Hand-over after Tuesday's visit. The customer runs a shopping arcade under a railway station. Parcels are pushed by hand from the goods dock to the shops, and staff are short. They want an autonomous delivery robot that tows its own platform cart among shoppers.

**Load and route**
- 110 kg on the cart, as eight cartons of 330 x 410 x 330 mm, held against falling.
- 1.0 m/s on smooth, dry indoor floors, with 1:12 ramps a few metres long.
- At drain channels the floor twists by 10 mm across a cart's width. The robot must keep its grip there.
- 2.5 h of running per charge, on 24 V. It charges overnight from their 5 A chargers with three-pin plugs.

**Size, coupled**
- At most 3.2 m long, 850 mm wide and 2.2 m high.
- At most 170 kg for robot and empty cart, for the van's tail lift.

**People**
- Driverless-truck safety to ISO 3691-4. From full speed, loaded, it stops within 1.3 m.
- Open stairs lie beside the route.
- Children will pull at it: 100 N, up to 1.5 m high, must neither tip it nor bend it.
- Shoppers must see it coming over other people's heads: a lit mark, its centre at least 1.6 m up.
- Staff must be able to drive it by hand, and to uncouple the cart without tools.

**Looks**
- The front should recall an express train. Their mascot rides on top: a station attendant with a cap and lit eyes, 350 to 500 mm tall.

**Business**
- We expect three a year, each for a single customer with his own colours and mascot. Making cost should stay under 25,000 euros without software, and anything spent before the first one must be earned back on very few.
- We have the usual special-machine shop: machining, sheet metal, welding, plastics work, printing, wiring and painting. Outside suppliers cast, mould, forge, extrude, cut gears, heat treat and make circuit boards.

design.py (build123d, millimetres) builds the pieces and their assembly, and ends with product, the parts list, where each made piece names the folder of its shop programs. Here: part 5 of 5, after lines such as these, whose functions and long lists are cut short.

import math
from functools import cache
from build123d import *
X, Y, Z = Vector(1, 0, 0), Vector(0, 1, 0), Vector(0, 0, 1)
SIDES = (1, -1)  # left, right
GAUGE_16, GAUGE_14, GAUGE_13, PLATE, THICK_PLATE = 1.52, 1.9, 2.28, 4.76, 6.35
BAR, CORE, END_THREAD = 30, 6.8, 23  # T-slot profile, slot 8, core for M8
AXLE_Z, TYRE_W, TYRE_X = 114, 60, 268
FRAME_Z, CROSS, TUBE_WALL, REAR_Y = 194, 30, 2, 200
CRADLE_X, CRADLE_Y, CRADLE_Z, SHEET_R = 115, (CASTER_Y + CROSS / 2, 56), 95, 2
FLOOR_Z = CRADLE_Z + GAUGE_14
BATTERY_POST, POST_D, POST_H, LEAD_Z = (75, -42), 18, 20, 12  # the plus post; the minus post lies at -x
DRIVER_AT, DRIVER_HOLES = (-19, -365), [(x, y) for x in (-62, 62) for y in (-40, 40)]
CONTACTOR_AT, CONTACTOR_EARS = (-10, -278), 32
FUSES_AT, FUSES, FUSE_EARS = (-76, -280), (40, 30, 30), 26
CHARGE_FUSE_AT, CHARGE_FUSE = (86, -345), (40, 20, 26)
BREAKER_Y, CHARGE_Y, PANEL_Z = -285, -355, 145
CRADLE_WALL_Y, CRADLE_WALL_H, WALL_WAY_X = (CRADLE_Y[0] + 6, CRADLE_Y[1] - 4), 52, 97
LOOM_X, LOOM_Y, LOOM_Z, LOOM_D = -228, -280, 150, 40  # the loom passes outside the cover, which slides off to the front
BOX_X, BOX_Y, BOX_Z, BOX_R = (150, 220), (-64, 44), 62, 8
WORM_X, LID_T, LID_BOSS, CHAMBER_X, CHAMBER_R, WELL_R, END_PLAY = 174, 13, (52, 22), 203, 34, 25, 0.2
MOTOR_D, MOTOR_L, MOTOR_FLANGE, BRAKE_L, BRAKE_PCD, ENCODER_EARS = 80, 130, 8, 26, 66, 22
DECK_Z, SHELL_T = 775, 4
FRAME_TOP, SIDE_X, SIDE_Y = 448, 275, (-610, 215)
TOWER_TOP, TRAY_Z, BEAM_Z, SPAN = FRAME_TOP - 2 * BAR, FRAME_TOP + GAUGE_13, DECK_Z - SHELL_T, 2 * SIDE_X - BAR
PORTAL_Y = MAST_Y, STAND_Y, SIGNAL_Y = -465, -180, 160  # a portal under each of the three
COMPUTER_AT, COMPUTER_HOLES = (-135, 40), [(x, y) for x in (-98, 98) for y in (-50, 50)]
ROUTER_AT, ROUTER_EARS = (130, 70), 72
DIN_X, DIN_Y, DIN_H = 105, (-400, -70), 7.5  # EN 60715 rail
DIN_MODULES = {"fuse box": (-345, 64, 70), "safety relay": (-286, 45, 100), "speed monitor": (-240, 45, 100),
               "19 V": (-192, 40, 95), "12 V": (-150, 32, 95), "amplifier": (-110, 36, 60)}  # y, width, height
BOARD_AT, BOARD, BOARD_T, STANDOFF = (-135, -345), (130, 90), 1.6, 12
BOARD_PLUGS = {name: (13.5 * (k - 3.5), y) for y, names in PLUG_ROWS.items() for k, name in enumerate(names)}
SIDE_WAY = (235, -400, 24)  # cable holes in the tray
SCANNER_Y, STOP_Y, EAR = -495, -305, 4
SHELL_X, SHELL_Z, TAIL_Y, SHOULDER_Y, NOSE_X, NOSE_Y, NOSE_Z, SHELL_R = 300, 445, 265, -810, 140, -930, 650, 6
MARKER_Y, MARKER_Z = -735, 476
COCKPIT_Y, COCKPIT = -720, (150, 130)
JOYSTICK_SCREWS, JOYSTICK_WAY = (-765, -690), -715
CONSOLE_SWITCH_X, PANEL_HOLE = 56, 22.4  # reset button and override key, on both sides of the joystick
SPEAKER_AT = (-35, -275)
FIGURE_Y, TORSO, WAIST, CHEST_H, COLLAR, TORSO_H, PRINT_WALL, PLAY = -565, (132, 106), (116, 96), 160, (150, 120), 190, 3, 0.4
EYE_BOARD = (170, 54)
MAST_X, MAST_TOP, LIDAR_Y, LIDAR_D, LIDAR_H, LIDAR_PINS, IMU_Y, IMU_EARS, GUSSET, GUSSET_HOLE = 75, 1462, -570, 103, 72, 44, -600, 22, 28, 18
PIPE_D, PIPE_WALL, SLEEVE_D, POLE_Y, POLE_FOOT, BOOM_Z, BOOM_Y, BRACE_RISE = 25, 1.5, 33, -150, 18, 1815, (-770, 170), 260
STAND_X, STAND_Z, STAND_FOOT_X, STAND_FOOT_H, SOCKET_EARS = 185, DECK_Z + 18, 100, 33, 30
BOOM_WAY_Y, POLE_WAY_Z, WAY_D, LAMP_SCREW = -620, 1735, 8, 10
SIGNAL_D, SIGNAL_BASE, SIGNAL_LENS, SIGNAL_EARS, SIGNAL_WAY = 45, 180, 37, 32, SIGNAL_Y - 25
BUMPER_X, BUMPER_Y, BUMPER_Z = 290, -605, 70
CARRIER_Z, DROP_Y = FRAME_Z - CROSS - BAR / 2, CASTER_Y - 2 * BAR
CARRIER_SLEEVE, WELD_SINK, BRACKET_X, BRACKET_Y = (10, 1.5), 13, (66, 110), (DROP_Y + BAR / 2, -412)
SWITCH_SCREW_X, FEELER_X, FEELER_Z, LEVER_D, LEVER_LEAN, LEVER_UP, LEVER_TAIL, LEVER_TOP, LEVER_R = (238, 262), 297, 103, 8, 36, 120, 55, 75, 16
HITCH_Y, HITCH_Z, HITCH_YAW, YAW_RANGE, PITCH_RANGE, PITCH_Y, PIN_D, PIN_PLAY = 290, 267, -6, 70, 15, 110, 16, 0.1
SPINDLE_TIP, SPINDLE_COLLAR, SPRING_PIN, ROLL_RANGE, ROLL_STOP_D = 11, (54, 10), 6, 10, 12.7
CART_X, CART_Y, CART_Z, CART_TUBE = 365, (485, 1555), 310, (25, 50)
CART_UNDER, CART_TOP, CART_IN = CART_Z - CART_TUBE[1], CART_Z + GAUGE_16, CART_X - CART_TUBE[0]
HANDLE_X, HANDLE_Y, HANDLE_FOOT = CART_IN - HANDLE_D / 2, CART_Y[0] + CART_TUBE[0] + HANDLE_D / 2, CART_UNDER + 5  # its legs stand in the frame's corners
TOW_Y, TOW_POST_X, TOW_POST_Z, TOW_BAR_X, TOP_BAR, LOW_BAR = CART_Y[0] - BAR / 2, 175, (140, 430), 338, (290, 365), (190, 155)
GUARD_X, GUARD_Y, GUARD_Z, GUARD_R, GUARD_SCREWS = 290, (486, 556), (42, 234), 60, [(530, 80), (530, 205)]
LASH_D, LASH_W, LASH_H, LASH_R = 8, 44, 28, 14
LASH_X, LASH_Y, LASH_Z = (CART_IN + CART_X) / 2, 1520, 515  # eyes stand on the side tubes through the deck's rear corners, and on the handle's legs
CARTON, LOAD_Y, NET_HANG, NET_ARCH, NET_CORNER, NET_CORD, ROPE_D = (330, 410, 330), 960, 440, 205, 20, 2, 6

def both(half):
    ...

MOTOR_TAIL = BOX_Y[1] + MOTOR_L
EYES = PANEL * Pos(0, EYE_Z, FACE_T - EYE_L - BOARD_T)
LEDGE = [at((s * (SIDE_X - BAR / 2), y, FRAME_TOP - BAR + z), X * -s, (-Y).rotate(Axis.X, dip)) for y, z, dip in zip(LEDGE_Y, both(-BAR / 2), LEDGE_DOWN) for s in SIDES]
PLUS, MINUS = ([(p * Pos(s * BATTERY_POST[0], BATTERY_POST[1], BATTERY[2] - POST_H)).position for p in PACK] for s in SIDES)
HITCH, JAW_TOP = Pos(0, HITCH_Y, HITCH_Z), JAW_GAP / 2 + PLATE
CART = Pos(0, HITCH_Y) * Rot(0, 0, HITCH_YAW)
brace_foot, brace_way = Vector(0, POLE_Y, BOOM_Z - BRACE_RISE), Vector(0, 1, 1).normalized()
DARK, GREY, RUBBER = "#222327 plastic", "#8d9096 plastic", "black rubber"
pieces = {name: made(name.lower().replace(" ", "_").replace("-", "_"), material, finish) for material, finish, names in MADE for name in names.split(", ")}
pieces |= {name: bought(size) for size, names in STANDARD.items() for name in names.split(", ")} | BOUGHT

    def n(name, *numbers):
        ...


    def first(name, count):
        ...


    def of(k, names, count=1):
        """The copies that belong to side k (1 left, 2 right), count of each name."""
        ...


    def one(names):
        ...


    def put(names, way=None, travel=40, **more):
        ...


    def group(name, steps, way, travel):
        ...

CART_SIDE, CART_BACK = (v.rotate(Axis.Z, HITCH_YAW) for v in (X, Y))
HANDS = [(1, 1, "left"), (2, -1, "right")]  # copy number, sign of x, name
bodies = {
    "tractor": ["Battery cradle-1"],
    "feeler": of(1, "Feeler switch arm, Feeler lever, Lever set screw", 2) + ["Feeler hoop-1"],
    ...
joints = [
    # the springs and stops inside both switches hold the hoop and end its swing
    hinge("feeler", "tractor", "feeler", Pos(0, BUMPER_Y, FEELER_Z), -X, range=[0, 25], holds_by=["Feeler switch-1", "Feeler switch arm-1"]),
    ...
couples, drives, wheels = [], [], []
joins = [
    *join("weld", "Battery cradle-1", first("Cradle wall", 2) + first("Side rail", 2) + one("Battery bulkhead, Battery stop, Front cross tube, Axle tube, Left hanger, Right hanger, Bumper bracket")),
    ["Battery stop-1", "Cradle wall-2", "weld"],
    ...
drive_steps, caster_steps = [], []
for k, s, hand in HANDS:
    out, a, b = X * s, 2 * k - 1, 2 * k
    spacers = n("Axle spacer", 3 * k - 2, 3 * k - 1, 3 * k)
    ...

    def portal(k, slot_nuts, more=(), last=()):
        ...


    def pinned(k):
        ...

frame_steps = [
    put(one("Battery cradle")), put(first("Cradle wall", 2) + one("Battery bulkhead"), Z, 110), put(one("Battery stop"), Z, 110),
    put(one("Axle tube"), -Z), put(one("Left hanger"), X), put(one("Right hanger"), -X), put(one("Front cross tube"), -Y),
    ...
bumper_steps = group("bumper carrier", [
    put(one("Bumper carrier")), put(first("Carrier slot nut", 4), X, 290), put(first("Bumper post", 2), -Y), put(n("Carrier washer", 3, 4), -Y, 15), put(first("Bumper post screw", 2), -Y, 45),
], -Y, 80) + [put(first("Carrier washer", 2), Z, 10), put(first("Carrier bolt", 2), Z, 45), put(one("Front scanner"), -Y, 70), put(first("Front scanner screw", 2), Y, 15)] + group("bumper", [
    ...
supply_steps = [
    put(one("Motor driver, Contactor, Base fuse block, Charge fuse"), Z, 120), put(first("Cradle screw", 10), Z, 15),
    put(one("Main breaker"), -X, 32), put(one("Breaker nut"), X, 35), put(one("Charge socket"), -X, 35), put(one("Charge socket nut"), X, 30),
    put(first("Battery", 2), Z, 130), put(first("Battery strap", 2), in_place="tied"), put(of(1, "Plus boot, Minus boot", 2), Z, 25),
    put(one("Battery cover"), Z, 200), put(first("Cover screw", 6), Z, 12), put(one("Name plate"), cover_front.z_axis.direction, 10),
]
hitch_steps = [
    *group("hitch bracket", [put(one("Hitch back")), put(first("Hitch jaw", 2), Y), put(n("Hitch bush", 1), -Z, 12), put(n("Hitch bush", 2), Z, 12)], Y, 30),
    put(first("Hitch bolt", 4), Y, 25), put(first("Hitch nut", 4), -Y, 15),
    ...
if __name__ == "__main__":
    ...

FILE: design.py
    upper_steps = group("upper frame", [
        put(of(1, "Frame rail")), put(first("Frame member", 2), -X), put(of(2, "Frame rail"), -X), put(first("Rail slot nut", 12), -Y, 290),
        *[step for k, s, _ in HANDS for step in (
            put(of(k, "Frame screw", 4), X * s, 55), put(of(k, "Side range sensor"), X * s), put(of(k, "Emergency stop box, Emergency stop button"), X * s),
            put(of(k, "Rail screw", 2) + of(k + 2, "Rail screw", 2), X * s, 15), put(n("Ledge sensor", k, 2 + k), X * -s, 20), put(n("Rail screw", 8 + k, 10 + k), X * -s, 15))],
        *group("tray", [
            put(one("Electronics tray")), put(first("Tray nut", 10) + first("Board standoff", 4), -Z, 15), put(n("Tray nut", 11, 12), -Y, 10),
            put(one("Loom grommet") + first("Side grommet", 2), Z, 10), put(one("Computer, Router, Mounting rail, Pole socket, Interface board"), Z),
            put(first("Tray screw", 10) + first("Board screw", 4), Z, 15),
            put(one("Fuse box, Safety relay, Speed monitor, Computer converter, Sensor converter, Amplifier"), Z, 15),
        ], Z, 20),
        *portal(1, (1, 3), [put(first("Mast post", 2), Z), put(first("Mast foot screw", 2), -Z, 55), *[put(of(k, "Portal slot nut"), X * s, 30) for k, s, _ in HANDS]], [
            put(n("Portal slot nut", 3, 4, 5, 6, 9), -Z, 290), put(n("Corner bracket", 3, 4), -Z), put(first("Portal bracket screw", 2), -Z, 15),
            *[put(n("Portal bracket screw", 2 + k), X * -s, 15) for k, s, _ in HANDS]]),
        *portal(2, (5, 6, 9, 10), last=[put(n("Portal slot nut", 10), -Z, 30)]), *portal(3, (2, 4, 7, 8), last=[put(n("Portal slot nut", 7, 8, 11), -Z, 290)]),
        put(first("Frame sleeve", 10), -Z, 65), put(first("Post washer", 6), -Z, 10), put(first("Post bolt", 6), -Z, 85), put(n("Mast slot nut", 3, 4, 5, 6), Z, 690),
        *[step for k, s, hand in HANDS for step in (
            *group(f"{hand} mast stay", [put(of(k, "Mast stay")), put(n("Corner bracket", 4 + k), X * -s, 10), put(n("Bracket top screw", 2 + k), X * -s, 15)], X * -s, 15),
            put(of(k, "Mast stay screw", 2), X * -s, 18), put(n("Portal bracket screw", 4 + k), -Y, 45))],
    ], Z, 30) + [put(first("Tower bolt", 4), Z, 85)]
    shell_steps = group("shell", [
        put(one("Shell wall")), put(one("Hatch sill"), X, 15), put(one("Shell deck"), Z, 140), put(one("Tail panel"), Y), put(one("Nose pad"), -Y), put(one("Console plate"), -Z), put(one("Joystick, Seat back, Speaker"), Z),
        put(first("Joystick screw", 2), -Z, 15), put(one("Reset button, Override key switch"), Z, 45), put(first("Console switch nut", 2), -Z, 40),
        *[step for k, s, _ in HANDS for step in (put(of(k, "Marker lamp"), X * s, 20), put(of(k, "Marker nut"), X * -s, 15))],
        *group("character", [
            put(one("Torso")), put(first("Insert", 4), -Z, 10), *[put(of(k, "Character arm"), X * s, 20) for k, s, _ in HANDS],
            *group("right head half", [
                put(one("Right head half")), put(n("Insert", 5, 6, 7), X, 10), put(one("Hat"), X, 130),
                *group("face", [put(one("Face panel")), put(first("Eye", 2), -Y, 20), put(one("Eye board"), Y, 10), put(first("Eye screw", 4), Y, 12)], X, 120),
            ], -X, 90),
            put(one("Left head half"), X, 130), put(first("Head screw", 3), X, 150),
        ], Z, 60),
        put(first("Torso screw", 4), -Z, 15),
    ], Z, 1030) + [put(first("Deck washer", 4), Z, 10), put(first("Deck screw", 4), Z, 15), put(first("Tail screw", 2), Y, 15)]
    hatch_steps = [
        *group("hatch", [put(one("Service hatch")), put(first("Hatch spacer", 4), X, 10)], -X, 20), put(first("Hatch washer", 7), -X, 10), put(first("Hatch screw", 7), -X, 25),
    ]
    mast_steps = [
        put(first("Mast slot nut", 2), Z, 30),
        *group("mast head", [
            put(one("Mast plate")), put(one("Lidar, Lidar window"), Z, 10), put(one("Lidar screw, Inertial unit") + first("Corner bracket", 2), -Z, 20),
            put(first("Inertial unit screw", 2) + first("Bracket top screw", 2), -Z, 15)], Z, 40),
        put(first("Mast top screw", 2), Z, 30), *[put(of(k, "Bracket side screw"), X * -s, 15) for k, s, _ in HANDS],
        put(one("Signal tower, Green lamp, Amber lamp, Red lamp"), Z), put(first("Signal tower screw", 2), Z, 20),
        *group("pole stand", [put(one("Stand tube")), put(one("Pole clamp"), X, 230), put(n("Stand foot", 1), -X, 110), put(n("Stand foot", 2), X, 110),
                              *[put(of(k, "Stand knob"), X * s, 20) for k, s, _ in HANDS]], Z, 20),
        put(n("Deck washer", 5, 6), Z, 10), put(first("Stand bolt", 2), Z, 50),
        *group("pole", [
            put(one("Boom")), put(one("Boom tee"), Y, 350), put(n("Brace knuckle", 2), Y, 115), put(one("Boom plug"), Y, 15),
            put(one("Brace"), -brace_way), put(n("Brace knuckle", 1), -brace_way), put(one("Pole"), -Z, 280),
            put(first("Tee bolt", 2), X, 50), put(first("Pole nut", 2), -X, 15), put(one("Ball collar"), -Y, 120), put(one("Ball lamp"), -Y, 25),
            put(one("Lamp screw, Cable bush"), -Z, 12), put(n("Cable bush", 2), -Y, 10), put(one("Ball"), -Y, 200),
            *[put(of(k, "Ball screw"), X * s, 12) for k, s, _ in HANDS]], Z, 400),
        put(one("Pole clamp bolt"), -Y, 80), put(n("Pole nut", 3), Y, 15),
    ]
    trolley_steps = group("trolley", [
        put(of(1, "Trolley side tube")), put(first("Trolley rib", 6) + one("Front rib"), -CART_SIDE), put(of(2, "Trolley side tube"), -CART_SIDE),
        put(first("Rib sleeve", 2), -CART_BACK), put(first("Castor post", 4) + first("Skirt stay", 6), -Z), put(first("Castor pad", 4), -Z), put(one("Trolley deck"), Z),
        put(one("Trolley handle"), Z, 60), put(one("Handle rod"), CART_BACK, 60), put(one("Handle apron"), -CART_BACK), put(one("Handle hood"), -CART_BACK, 60),
        *[put(of(k, "Lashing eye"), CART_SIDE * s) for k, s, _ in HANDS], put(n("Lashing eye", 3, 4), Z), put(one("Sign plate"), -CART_BACK, 10),
        put(first("Corner buffer", 2), Z, 20), put(first("Corner buffer nut", 2), -Z, 130),
        *[step for k in (1, 2) for step in (put(of(k, "Swivel castor race, Swivel castor fork, Swivel castor wheel"), -Z), put(of(k, "Fixed castor fork, Fixed castor wheel"), -Z))],
        put(n("Trolley tube plug", 1, 3), -CART_BACK, 15), put(n("Trolley tube plug", 2, 4), CART_BACK, 15), put(first("Castor screw", 16) + first("Handle plug", 2), -Z, 12),
        *group("coupling frame", [
            put(first("Tow post", 1)), *[step for name, nuts in (("Tow bar", (1, 2, 3, 4, 7, 8)), ("Lower tie bar", (5, 6)), ("Upper tie bar", (9, 10)))
                                         for step in (put(one(name), CART_BACK), put(n("Tow slot nut", *nuts), CART_SIDE, 540))],
            put(n("Tow post", 2), -CART_BACK), put(first("Tie washer", 6), -CART_BACK, 15), put(first("Tie screw", 6), -CART_BACK, 45),
            *group("tow socket", [put(one("Tow plate")), put(one("Tow socket"), -CART_BACK)], -CART_BACK, 20), put(first("Tow plate screw", 4), -CART_BACK, 15)], -CART_BACK, 30),
        put(first("Tow bolt", 2), -CART_BACK, 105), put(first("Tow nut", 2), CART_BACK, 20),
        *[put(of(k, "Front skirt, Rear skirt"), CART_SIDE * s) for k, s, _ in HANDS], put(first("Skirt screw", 8), -Z, 15),
        *[step for k, s, hand in HANDS for step in (
            put(one(f"{hand.title()} corner guard") + of(k, "Side guard"), CART_SIDE * s, 90), put(of(k, "Skirt splice, Skirt end plate"), CART_SIDE * s, 10),
            *[put(of(k, name, 2) + n(name, *range(6 * k - 1, 6 * k + 5)), CART_SIDE * way, travel) for name, way, travel in (("Guard bolt", s, 12), ("Guard nut", -s, 30))])],
        *group("drawbar", [
            put(one("Drawbar")), put(one("Roll spindle"), -CART_BACK, 20), put(one("Drawbar plug"), CART_BACK, 15),
            *group("swivel head", [put(one("Swivel head")), put(n("Roll bush", 1), -CART_BACK, 70), put(n("Roll bush", 2), CART_BACK, 15)], -CART_BACK, 90),
            put(one("Spindle washer"), -CART_BACK, 55), put(one("Spindle nut"), -CART_BACK, 55), put(one("Roll stop pin"), CART_SIDE, 45),
            *[put(n("Hitch bush", 2 + k, 4 + k), CART_SIDE * s, 10) for k, s, _ in HANDS]], -CART_BACK, 60), *pinned(2),
    ], CART_BACK, 70) + [
        *pinned(1), *[put(n("Carton", k), Z, 340) for k in range(1, 9)], put(one("Cargo net"), Z, 450),
    ]

    def cable(d, finish, *corners, body="tractor"):
        """Straight runs between corners, with bends of four diameters."""
        points = [Vector(p) for p in corners]
        ways = [(b - a).normalized() for a, b in zip(points, points[1:])]
        through = [(points[0], ways[0])]
        for corner, before, after in zip(points[1:], ways, ways[1:]):
            setback = d * max(1, 4 * math.tan(math.radians(before.get_angle(after) / 2)))
            through += [(corner - before * setback, before), (corner + after * setback, after)]
        through.append((points[-1], ways[-1]))
        return {"d": d, "finish": finish, "through": [[body, [round(c, 2) for c in p], [round(c, 4) for c in way]] for p, way in through]}

    def plug(name, height):
        """Down from that height into a socket of the interface board."""
        x, y, _ = Vector(BOARD_AT) + Vector(BOARD_PLUGS[name])
        return (x, y, height), (x, y, FRAME_TOP + STANDOFF + BOARD_T)

    def module(name, side, height, beside=0):
        """From a terminal in the inner (-1) or outer (1) face of a rail module."""
        return [(DIN_X + side * reach, DIN_MODULES[name][0] + beside, TRAY_Z + height) for reach in (45, 70)]

    def relay(i, j, height, name="safety relay"):
        """Down from that height to a terminal on top of the safety relay."""
        return [(DIN_X + 10 * i, DIN_MODULES[name][0] + 14 * j, z) for z in (height, TRAY_Z + DIN_MODULES[name][2])]

    def monitor(i, j, height):
        return relay(i, j, height, "speed monitor")

    def loom(i, j, start_x, height):
        """Out through the cradle's right side and up through the tray, at place (i, j) of the bundle."""
        x, y, z = LOOM_X + 8 * j, LOOM_Y + 8 * i, LOOM_Z + 8 * j
        return (start_x, y, z), (x, y, z), (x, y, height)

    def from_bumper(x, z, i, j, height):
        """Through the cradle's front wall and over the motor driver into the loom."""
        front, inside = CRADLE_WALL_Y[0], loom(i, j, 7 * i - 52, height)
        return (x, front - 26, z), (x, front + 20, z), (x, front + 20, 170 + 4 * i), (inside[0][0], -345, 170 + 4 * i), *inside

    def under_frame(s, inward, offset, height):
        """Forward beside a frame rail, and up through the tray's side hole."""
        x = s * (SIDE_WAY[0] + inward)
        return (x, 140, TOWER_TOP - 8), (x, SIDE_WAY[1] + offset, TOWER_TOP - 8), (x, SIDE_WAY[1] + offset, height)

    RED, PALE, ROPE = "#b8202a rubber", "white rubber", "#e6e0cc fabric"
    post_x, post_z, lug = BATTERY_POST[0], PLUS[0].Z + LEAD_Z, Vector(0, -POST_D / 2, LEAD_Z)
    lane, way_z, contactor_y, driver_y = 105.5, FLOOR_Z + CRADLE_WALL_H / 2, CONTACTOR_AT[1], DRIVER_AT[1]
    driver_x, driver_back = {1: DRIVER_AT[0] + 56, -1: DRIVER_AT[0] - 56}, driver_y + 48
    fuse_x, fuse_y, fuse_top = *FUSES_AT, FLOOR_Z + FUSES[2]
    charge_x, charge_y, charge_top = *CHARGE_FUSE_AT, FLOOR_Z + CHARGE_FUSE[2]
    computer_x, computer_front, router_front = COMPUTER_AT[0] + 90, COMPUTER_AT[1] - 75, ROUTER_AT[1] - 45
    mast_back, eye_y, eye_z = MAST_Y + BAR / 2 + 5, EYES.position.Y - BOARD_T - 3, EYES.position.Z - EYE_BOARD[1] / 2

    # Rails: 24 V 60 A from two batteries in series through the main breaker; switched by the contactor to the motor driver (2 x 30 A peak, 10 mm2 in, 4 mm2 out);
    #   through the base fuse block 24 V 20 A to the fuse box on the tray (4 mm2), which feeds the safety relay with the speed monitor, front scanner
    #   and ledge sensors (2 A), both converters (7.5 A and 5 A) and the interface board (2 A);
    #   19 V 6 A to the computer; 12 V 5 A to router, lidar and amplifier; 5 V 0.5 A from the board's regulator to its sensors and the joystick.
    # Charging: the socket's plus passes its own 7.5 A fuse to the battery side of the breaker (1.5 mm2), and its minus goes to the unswitched negative bar,
    #   so with the breaker open the pack alone takes the charger's 5 A. The third contact inhibits the driver.
    # Motors: two leads each to the motor driver, which takes its orders from the computer by USB. Encoders: a six-core cable each to the driver,
    #   and a second from their independent output to the speed monitor, which shares the safety relay's bus and tells the computer its limit by Ethernet.
    # Brakes, tower lamps, ball, eyes and markers: a low-side switch each on the interface board. The brakes' supply passes the safety relay.
    # Stop buttons, feeler switches, front scanner and near ledge sensors: two channels each to the safety relay. Far ledge sensors and override key: two each to the speed monitor.
    # Every stop is ramped (category 1): the monitor opens the driver's ramp-stop input, and the motors slow the train at 0.5 m/s2. That is 129 N against 526 N on the drive axle,
    #   so the tyres roll and guide down to a friction of 0.25, and the hitch turns 2 degrees at most. At standstill, or at once if the wheels don't follow the ramp, the relay drops
    #   the torque-off input, the contactor, whose mirror contact it watches, and the brakes, which only park the train.
    # The monitor holds the speed to 1.0 m/s (0.6 in bends under 10 m, 0.3 under 3 m), and picks the scanner's field from both wheel speeds by its select lead: straight, left or right, and
    #   up to        0.1    0.3    0.6    1.0 m/s
    #   stops in     0.03   0.14   0.45   1.15 m, with 0.15 s of delay
    #   field ends   0.15   0.40   0.60   1.30 m ahead of the nose. A warning field beyond each has the computer slow to the next step.
    # After a field stop the robot starts again by itself once the field has been clear for 2 s. Stop buttons, feelers, near ledge sensors and overspeed latch until the reset button is pressed and let go.
    # Ledges and ramps: a far sensor that loses the floor only lowers the limit to 0.3 m/s. A near sensor stops the robot at a drop of 70 mm, where a 1:12 crest shows 40.
    #   Ramps are taken at 0.3 m/s, with a field that ends 0.96 m ahead of the casters; the scan meets a 1:12 rise 1.4 m past its foot at the earliest.
    #   Ramps must be dry and slip-resistant (friction 0.6): facing down one, the loaded train asks 0.45 to stand, and stops in 0.29 m.
    # Override key and reset button lie beside the joystick, clear of the gap to the trolley. While the key is held, scanner, feelers and ledge sensors are muted,
    #   and the monitor allows reverse only, at 0.2 m/s at most.
    # Side range sensors, hitch sensor and joystick: analogue inputs of the interface board. Lidar and front scanner: Ethernet to the router. Inertial unit: USB.
    # Cables are tied to frame, tower and mast every 150 mm and end in plugs; neither ties nor plugs are drawn
    cables = [
        # batteries, breaker, contactor, driver and charging socket
        cable(6, RED, PLUS[0] + lug, (post_x, BREAKER_Y, post_z), (post_x, BREAKER_Y, PANEL_Z + 26)),
        cable(6, RED, MINUS[0] + lug + Y * POST_D, PLUS[1] + lug),
        cable(6, RUBBER, MINUS[1] + lug, (post_x, -70, post_z), (35, -140, post_z), (35, -270, post_z), (63, -335, 200), (63, -335, 118), (driver_x[1], -335, 118)),
        cable(6, RED, (CRADLE_X - GAUGE_14 - 48, contactor_y, 135), (CONTACTOR_AT[0] + 25, contactor_y, 135)),
        cable(6, RED, (CONTACTOR_AT[0], contactor_y - 20, 115), (CONTACTOR_AT[0], driver_back, 115)),
        cable(6, RED, (CONTACTOR_AT[0] - 25, contactor_y + 12, 112), (fuse_x + 15, contactor_y + 12, 112)),
        cable(6, RUBBER, (fuse_x + 11, driver_back, 115), (fuse_x + 11, fuse_y - 20, 115)),
        cable(3, RED, (post_x + 8, BREAKER_Y - 6, PANEL_Z + 26), (post_x + 8, BREAKER_Y - 6, 187), (charge_x, charge_y + 14, 187), (charge_x, charge_y + 14, charge_top)),
        cable(3, RED, (28 - CRADLE_X, CHARGE_Y - 4, PANEL_Z - 3), (charge_x, CHARGE_Y - 4, PANEL_Z - 3), (charge_x, CHARGE_Y - 4, charge_top)),
        cable(3, RUBBER, (28 - CRADLE_X, CHARGE_Y + 4, PANEL_Z - 3), (fuse_x + 4, CHARGE_Y + 4, PANEL_Z - 3), (fuse_x + 4, fuse_y - 16, PANEL_Z - 3), (fuse_x + 4, fuse_y - 16, fuse_top)),
        cable(2, RUBBER, (28 - CRADLE_X, CHARGE_Y, PANEL_Z + 5), (DRIVER_AT[0] - 27.5, CHARGE_Y, PANEL_Z + 5), (DRIVER_AT[0] - 27.5, CHARGE_Y, FLOOR_Z + 40)),
        # up through the loom: supply of the tray, coil and mirror contact of the contactor, and the driver's torque-off input, ramp-stop input and data
        *[cable(4, colour, (fuse_x, fuse_y + 8 * i, fuse_top), *loom(i, 0, fuse_x, TRAY_Z + height), (-25, LOOM_Y + 8 * i, TRAY_Z + height), *module("fuse box", -1, height, 24)[::-1])
          for i, height, colour in ((0, 40, RED), (1, 30, RUBBER))],
        cable(4, RUBBER, *loom(1, -1, CONTACTOR_AT[0] - 25, TRAY_Z + 70), *module("safety relay", -1, 70, 14)[::-1]),
        cable(3, RUBBER, (-52, driver_back, 116), (-52, LOOM_Y, 116), *loom(0, -1, -52, TRAY_Z + 62), *module("safety relay", -1, 62)[::-1]),
        cable(3, RUBBER, (-57, driver_back, 108), (-57, LOOM_Y - 5, 108), *loom(-0.6, -1.7, -57, TRAY_Z + 54), *module("speed monitor", -1, 54)[::-1]),
        cable(4, RUBBER, (-42, driver_back, 125), (-42, LOOM_Y - 22, 125), *loom(-1, -1, -70, 500), (-190, -150, 500), (-190, computer_front, 500)),
        # supplies and data on the tray
        cable(4, RUBBER, *module("fuse box", 1, 42, 20), *module("safety relay", 1, 42)[::-1]),
        cable(4, RUBBER, *module("fuse box", 1, 30), *module("19 V", 1, 30)[::-1]),
        cable(4, RUBBER, *module("fuse box", 1, 18, -20), *module("12 V", 1, 18)[::-1]),
        cable(4, RUBBER, (DIN_X, DIN_MODULES["fuse box"][0], TRAY_Z + 70), (DIN_X, DIN_MODULES["fuse box"][0], 560), *plug("supply", 560)),
        cable(4, RUBBER, *relay(0, -1, 575)[::-1], *plug("relay", 575)),
        cable(4, RUBBER, *module("safety relay", 1, 60), *module("speed monitor", 1, 60, -10)[::-1]),
        cable(5, GREY, *module("speed monitor", 1, 72, 10), (188, -60, TRAY_Z + 72), (188, -30, TRAY_Z + 15), (188, router_front, TRAY_Z + 15)),
        *[cable(3, RUBBER, (x, COCKPIT_Y, BEAM_Z - 40), (x, COCKPIT_Y, 640), *end) for x, end in zip(both(CONSOLE_SWITCH_X), (relay(-1, -1, 640), monitor(1, 0, 640)))],
        cable(4, RUBBER, *module("19 V", -1, 25), (35, 0, TRAY_Z + 25), (computer_x, 0, TRAY_Z + 25)),
        cable(4, RUBBER, *module("12 V", 1, 45), *module("amplifier", 1, 30)[::-1]),
        cable(4, RUBBER, *module("12 V", 1, 60), (175, -30, TRAY_Z + 15), (175, router_front, TRAY_Z + 15)),
        cable(4, RUBBER, *module("amplifier", -1, 12), (35, -15, TRAY_Z + 12), (computer_x, -15, TRAY_Z + 12)),

        cable(5, RUBBER, (ROUTER_AT[0] - 65, 95, TRAY_Z + 15), (computer_x, 95, TRAY_Z + 15)),
        cable(4, RUBBER, (BOARD_AT[0] - BOARD[0] / 2 + 1, BOARD_AT[1], 466), (-222, BOARD_AT[1], 466), (-198, -250, 476), (-210, -80, 466), (-210, computer_front, 466)),
        # mast, character and deck
        cable(5, GREY, (LIDAR_D / 2 - 36, LIDAR_Y + 49, MAST_TOP + 15), (LIDAR_D / 2 - 30, MAST_Y - 20, MAST_TOP + 15), (MAST_X - 20, mast_back + 6, MAST_TOP + 15), (MAST_X, mast_back + 6, MAST_TOP - 30), (MAST_X, mast_back, MAST_TOP - 90),
              (MAST_X, mast_back, 620), (100, -80, 620), (100, -30, TRAY_Z + 15), (100, router_front, TRAY_Z + 15)),
        cable(4, GREY, (-10, IMU_Y + 17, MAST_TOP - 10), (-10, mast_back, MAST_TOP - 10), (-MAST_X, mast_back, MAST_TOP - 10), (-MAST_X, mast_back, 630), (-100, -80, 630),
              (-100, -80, 490), (-100, computer_front, 490)),
        cable(3, RUBBER, (0, eye_y, eye_z), (0, eye_y, eye_z - 30), (0, FIGURE_Y, eye_z - 45), (0, FIGURE_Y, 600), *plug("eyes", 600)),
        cable(4, RUBBER, (0, JOYSTICK_WAY, BEAM_Z), (0, JOYSTICK_WAY, 590), *plug("joystick", 590)),
        cable(3, RUBBER, (*SPEAKER_AT, DECK_Z), (*SPEAKER_AT, 650), (DIN_X + 15, DIN_MODULES["amplifier"][0], 650), (DIN_X + 15, DIN_MODULES["amplifier"][0], TRAY_Z + 60)),
        cable(4, RUBBER, (0, SIGNAL_WAY, DECK_Z), (0, SIGNAL_WAY, 610), *plug("tower", 610)),
        *[cable(2, PALE, (x, BOOM_Y[0] + 20, BOOM_Z), (x, BOOM_WAY_Y, BOOM_Z), (x, BOOM_WAY_Y, BOOM_Z - 24), (x, POLE_Y - 260, BOOM_Z - 48), (x, POLE_Y - 40, BOOM_Z - 24),
                (x, POLE_Y - 30, POLE_WAY_Z), (x, POLE_Y, POLE_WAY_Z), (5 * x, POLE_Y, POLE_WAY_Z - 200), (5 * x, POLE_Y, STAND_Z - 60), (x, POLE_Y, TRAY_Z + 7),
                (x, POLE_Y - 45, TRAY_Z + 7), (x - 40, POLE_Y - 75, 520), *[Vector(p) + X * x for p in plug("ball", 520)]) for x in both(1.25)],
        # bumper and hitch
        cable(4, RUBBER, (12, BRACKET_Y[0], 108), (12, BRACKET_Y[0] + 20, 108), (WALL_WAY_X - 5, BRACKET_Y[0] + 20, way_z - 3),
              *from_bumper(WALL_WAY_X - 5, way_z - 3, -1, 0, 602)[1:], *relay(0, 0, 602)),
        cable(4, RUBBER, (0, BRACKET_Y[0], 112), (0, BRACKET_Y[0] + 20, 112), (WALL_WAY_X - 2, BRACKET_Y[0] + 20, way_z + 4),
              *from_bumper(WALL_WAY_X - 2, way_z + 4, -1.8, 0, 610)[1:], *monitor(0, 0, 610)),
        cable(4, GREY, (-12, BRACKET_Y[0], 108), (-12, BRACKET_Y[0] + 20, 108), (5 - WALL_WAY_X, BRACKET_Y[0] + 20, way_z + 3),
              *from_bumper(5 - WALL_WAY_X, way_z + 3, 1, 1, 535)[1:], (-60, -100, 535), (85, -60, 535), (85, -60, TRAY_Z + 15), (85, router_front, TRAY_Z + 15)),
        cable(3, RUBBER, (0, HITCH_Y - 14, HITCH_Z + JAW_TOP + 10), (0, HITCH_Y - 40, HITCH_Z + JAW_TOP + 10), (0, REAR_Y + 20, TOWER_TOP - 8), (-130, 160, TOWER_TOP - 8),
              *under_frame(-1, -6, -1, 498), *plug("hitch", 498)),
    ]
    for k, s, hand in HANDS:
        cables += [
            # motor and encoder, through the rear wall and past the batteries; the brake, up beside the rear tower
            *[cable(4, colour, (s * (WORM_X - 48), BOX_Y[1] + 108, AXLE_Z + z), (s * 102, BOX_Y[1] + 108, AXLE_Z + z), (s * 102, 90, way_z + z - 1), (s * 102, 30, way_z + z - 1), (s * lane, -20, way_z + z - 1),
                    (s * lane, -230, 177 + z), (s * lane, driver_y - 18 - z, 177 + z), (s * lane, driver_y - 18 - z, 115 - z), (driver_x[s], driver_y - 18 - z, 115 - z))
              for z, colour in ((2.5, RED), (-2.5, RUBBER))],
            cable(4, RUBBER, (s * (WORM_X - 12.7), MOTOR_TAIL + BRAKE_L + 9, AXLE_Z + 12.7), (s * 140, MOTOR_TAIL + BRAKE_L + 9, 148), (s * 112, 165, 148), (s * 99, 90, way_z + 7), (s * 99, 44, way_z + 7),
                  (s * lane, 20, way_z + 8), (s * lane, -20, way_z + 8), (s * lane, -230, 184), (s * lane, driver_y - 35, 184), (s * lane, driver_y - 35, 125), (driver_x[s], driver_y - 35, 125)),
            cable(3, RUBBER, (s * (WORM_X - 39), MOTOR_TAIL + 9, AXLE_Z), (s * 112, MOTOR_TAIL + 9, AXLE_Z), (s * 105, 165, 150), (s * 140, 178, 250), (s * 168, 180, 340),
                  *under_frame(s, 6, 1, 522 + 8 * k), *plug(f"{hand} brake", 522 + 8 * k)),
            # the encoder's second output, beside the brake's lead to the speed monitor
            cable(4, RUBBER, (s * (WORM_X - 18), MOTOR_TAIL + BRAKE_L + 9, AXLE_Z), (s * 112, MOTOR_TAIL + BRAKE_L + 9, AXLE_Z), (s * 98, 172, 155), (s * 135, 170, 250), (s * 163, 172, 340),
                  (s * 247, 132, TOWER_TOP - 8), (s * 247, SIDE_WAY[1] + 45, TOWER_TOP - 8), (s * (SIDE_WAY[0] + 5), SIDE_WAY[1] + 5.5, TOWER_TOP - 8),
                  (s * (SIDE_WAY[0] + 5), SIDE_WAY[1] + 5.5, 620), *monitor(2 * s, 0, 620)),
            # marker, side sensor, stop button, feeler switch, and the far and the near ledge sensor
            cable(3, RUBBER, (s * (SHELL_X - 14), MARKER_Y, MARKER_Z), (s * 240, MARKER_Y, MARKER_Z), (s * 200, SIDE_Y[0] - 30, 540), *plug(f"{hand} marker", 540 + 5 * k)),
            cable(3, RUBBER, (s * 305, SCANNER_Y, FRAME_TOP - BAR - 25), (s * 305, SCANNER_Y, TOWER_TOP - 16), (s * SIDE_WAY[0], SIDE_WAY[1] - 4, TOWER_TOP - 16),
                  (s * SIDE_WAY[0], SIDE_WAY[1] - 4, 490), *plug(f"{hand} range", 490)),
            cable(4, RUBBER, (s * 305, STOP_Y, FRAME_TOP - BAR - 25), (s * 305, STOP_Y, TOWER_TOP - 16), (s * SIDE_WAY[0], SIDE_WAY[1] + 4, TOWER_TOP - 16), (s * SIDE_WAY[0], SIDE_WAY[1] + 4, 585),
                  *relay(2 * s, 0, 585)),
            cable(4, RUBBER, (s * 280, BUMPER_Y + 17, FEELER_Z + 5), (s * 280, BUMPER_Y + 35, FEELER_Z + 5), (s * 280, BUMPER_Y + 35, BUMPER_Z),
                  (s * 246, BUMPER_Y + 19, BUMPER_Z), (s * 80, BUMPER_Y + 19, BUMPER_Z),
                  (s * 80, DROP_Y - 20, BUMPER_Z), (s * (WALL_WAY_X + 3), BRACKET_Y[0] + 15, way_z - 3), *from_bumper(s * (WALL_WAY_X + 3), way_z - 3, k - 2, 1, 595)[1:], *relay(s, 0, 595)),
            cable(3, RUBBER, *[(LEDGE[k - 1] * Pos(x, 0, 15)).position for x in (14.5, -10)], (s * (SIDE_WAY[0] + 4), SIDE_WAY[1] - 6.5, FRAME_TOP - 22),
                  (s * (SIDE_WAY[0] + 4), SIDE_WAY[1] - 6.5, 630), *monitor(2 * s, -1, 630)),
            cable(3, RUBBER, *[(LEDGE[k + 1] * Pos(x, 0, 15)).position for x in (14.5, -10)], (s * (SIDE_WAY[0] - 4), SIDE_WAY[1] - 6.5, FRAME_TOP - 36),
                  (s * (SIDE_WAY[0] - 4), SIDE_WAY[1] - 6.5, 578), *relay(2 * s, -1, 578)),
        ]
        # the net's hem rope is drawn tight between the lashing eyes, and its spare end hangs from the front knot
        net_x, hem_z, eye_x = CARTON[0] + NET_CORD + ROPE_D / 2, CART_TOP + 2 * CARTON[2] - NET_HANG, CART_IN + LASH_H / 2
        hem = [(net_x, LOAD_Y + (CARTON[1] + NET_CORD - NET_CORNER) * math.cos(a), hem_z + NET_ARCH * math.sin(a)) for a in map(math.radians, range(15, 180, 15))]
        rear_eye = [(x, LASH_Y, CART_TOP + LASH_H / 2) for x in (CART_IN - 14, CART_X + 2)]
        front_eye = [(eye_x, y, LASH_Z) for y in (HANDLE_Y + 24, HANDLE_Y - 20)]
        spare = [(CART_X + 10, 490, 470), (CART_X + 10, 575, 280), (CART_X + 10, 635, 305), (CART_X + 8, HANDLE_Y + 10, LASH_Z - 10), (CART_X + 18, 495, 300)]
        cables.append(cable(ROPE_D, ROPE, *[(CART * Pos(s * x, y, z)).position for x, y, z in (*rear_eye[::-1], *hem, *front_eye, *spare)], body="trolley"))
        # a shock cord runs from the upper tie bar down the corner guard
        cord = [(TOP_BAR[0] - 4, TOW_Y - BAR / 2 - 4, TOP_BAR[1] + 12), (302, TOW_Y - BAR / 2 - 6, 300), (315, TOW_Y - BAR / 2 - 6, 228), (GUARD_X + 8, GUARD_Y[0] - 4, 165), (GUARD_X + 6, GUARD_Y[0] - 4, 105)]
        cables.append(cable(8, "black fabric", *[(CART * Pos(s * x, y, z)).position for x, y, z in cord], body="trolley"))
    # the net's front hem is gathered up over the apron, between the front knots
    front_y = LOAD_Y - CARTON[1] - NET_CORD - ROPE_D / 2
    gathered = [((CARTON[0] + NET_CORD - NET_CORNER) * math.cos(a), front_y, hem_z + NET_ARCH * math.sin(a)) for a in map(math.radians, range(15, 180, 15))]
    knots = [(x, front_y + 1, LASH_Z + 8) for x in both(eye_x)]
    cables.append(cable(ROPE_D, ROPE, *[(CART * Pos(p)).position for p in (knots[1], *gathered, knots[0])], body="trolley"))

    product = {
        "name": "Autonomous cart-towing delivery robot",
        "yearly": 3,
        "pieces": pieces,
        "bodies": bodies,
        "joins": joins,
        "joints": joints,
        "stops": [{"joint": "hitch yaw", "at": s * YAW_RANGE - HITCH_YAW, "between": ["Yaw arm-1", f"Yaw buffer-{k}"]} for k, s, _ in HANDS]
                 + [{"joint": joint, "at": s * swing, "between": one(names)} for joint, swing, names in (
                     ("hitch pitch", PITCH_RANGE, "Swivel head, Yaw arm"), ("hitch roll", ROLL_RANGE, "Roll stop pin, Swivel head"), ("trolley pitch", PITCH_RANGE, "Drawbar, Tow socket")) for s in SIDES],
        "couples": couples,
        "drives": drives,
        "rolls": {"along": [0, -1, 0], "wheels": wheels},
        "tools": [{"on": "Trolley deck-1", "at": list((CART * Pos(0, LOAD_Y, CART_TOP)).position), "payload_kg": 110}],
        "carries": [{"on": ["Trolley deck-1"], "newtons": 1100}],
        "cables": cables,
        "order": frame_steps + drive_steps + caster_steps + bumper_steps + supply_steps + hitch_steps + upper_steps + shell_steps + mast_steps + hatch_steps + trolley_steps,
        "show": [
            {"light": True, "seconds": 0.5},
            {"move": {"roll": 700}, "seconds": 2},
            {"move": {"roll": 1100, "hitch yaw": 40, "left caster swivel": -35, "right caster swivel": -25, "left trolley swivel": -30, "right trolley swivel": -25}, "seconds": 2},
            {"move": {"roll": 1500, "hitch yaw": -32, "left caster swivel": 0, "right caster swivel": 0, "left trolley swivel": 0, "right trolley swivel": 0}, "seconds": 2},
            {"move": {"feeler": 20}, "seconds": 0.5},
        ],
        "tolerances": {"together": [["Gear housing", "Gear cover"]]},
        "spec": {"grams": 140000, "volts": 24, "watts": 220, "run_hours": 2.5},
    }
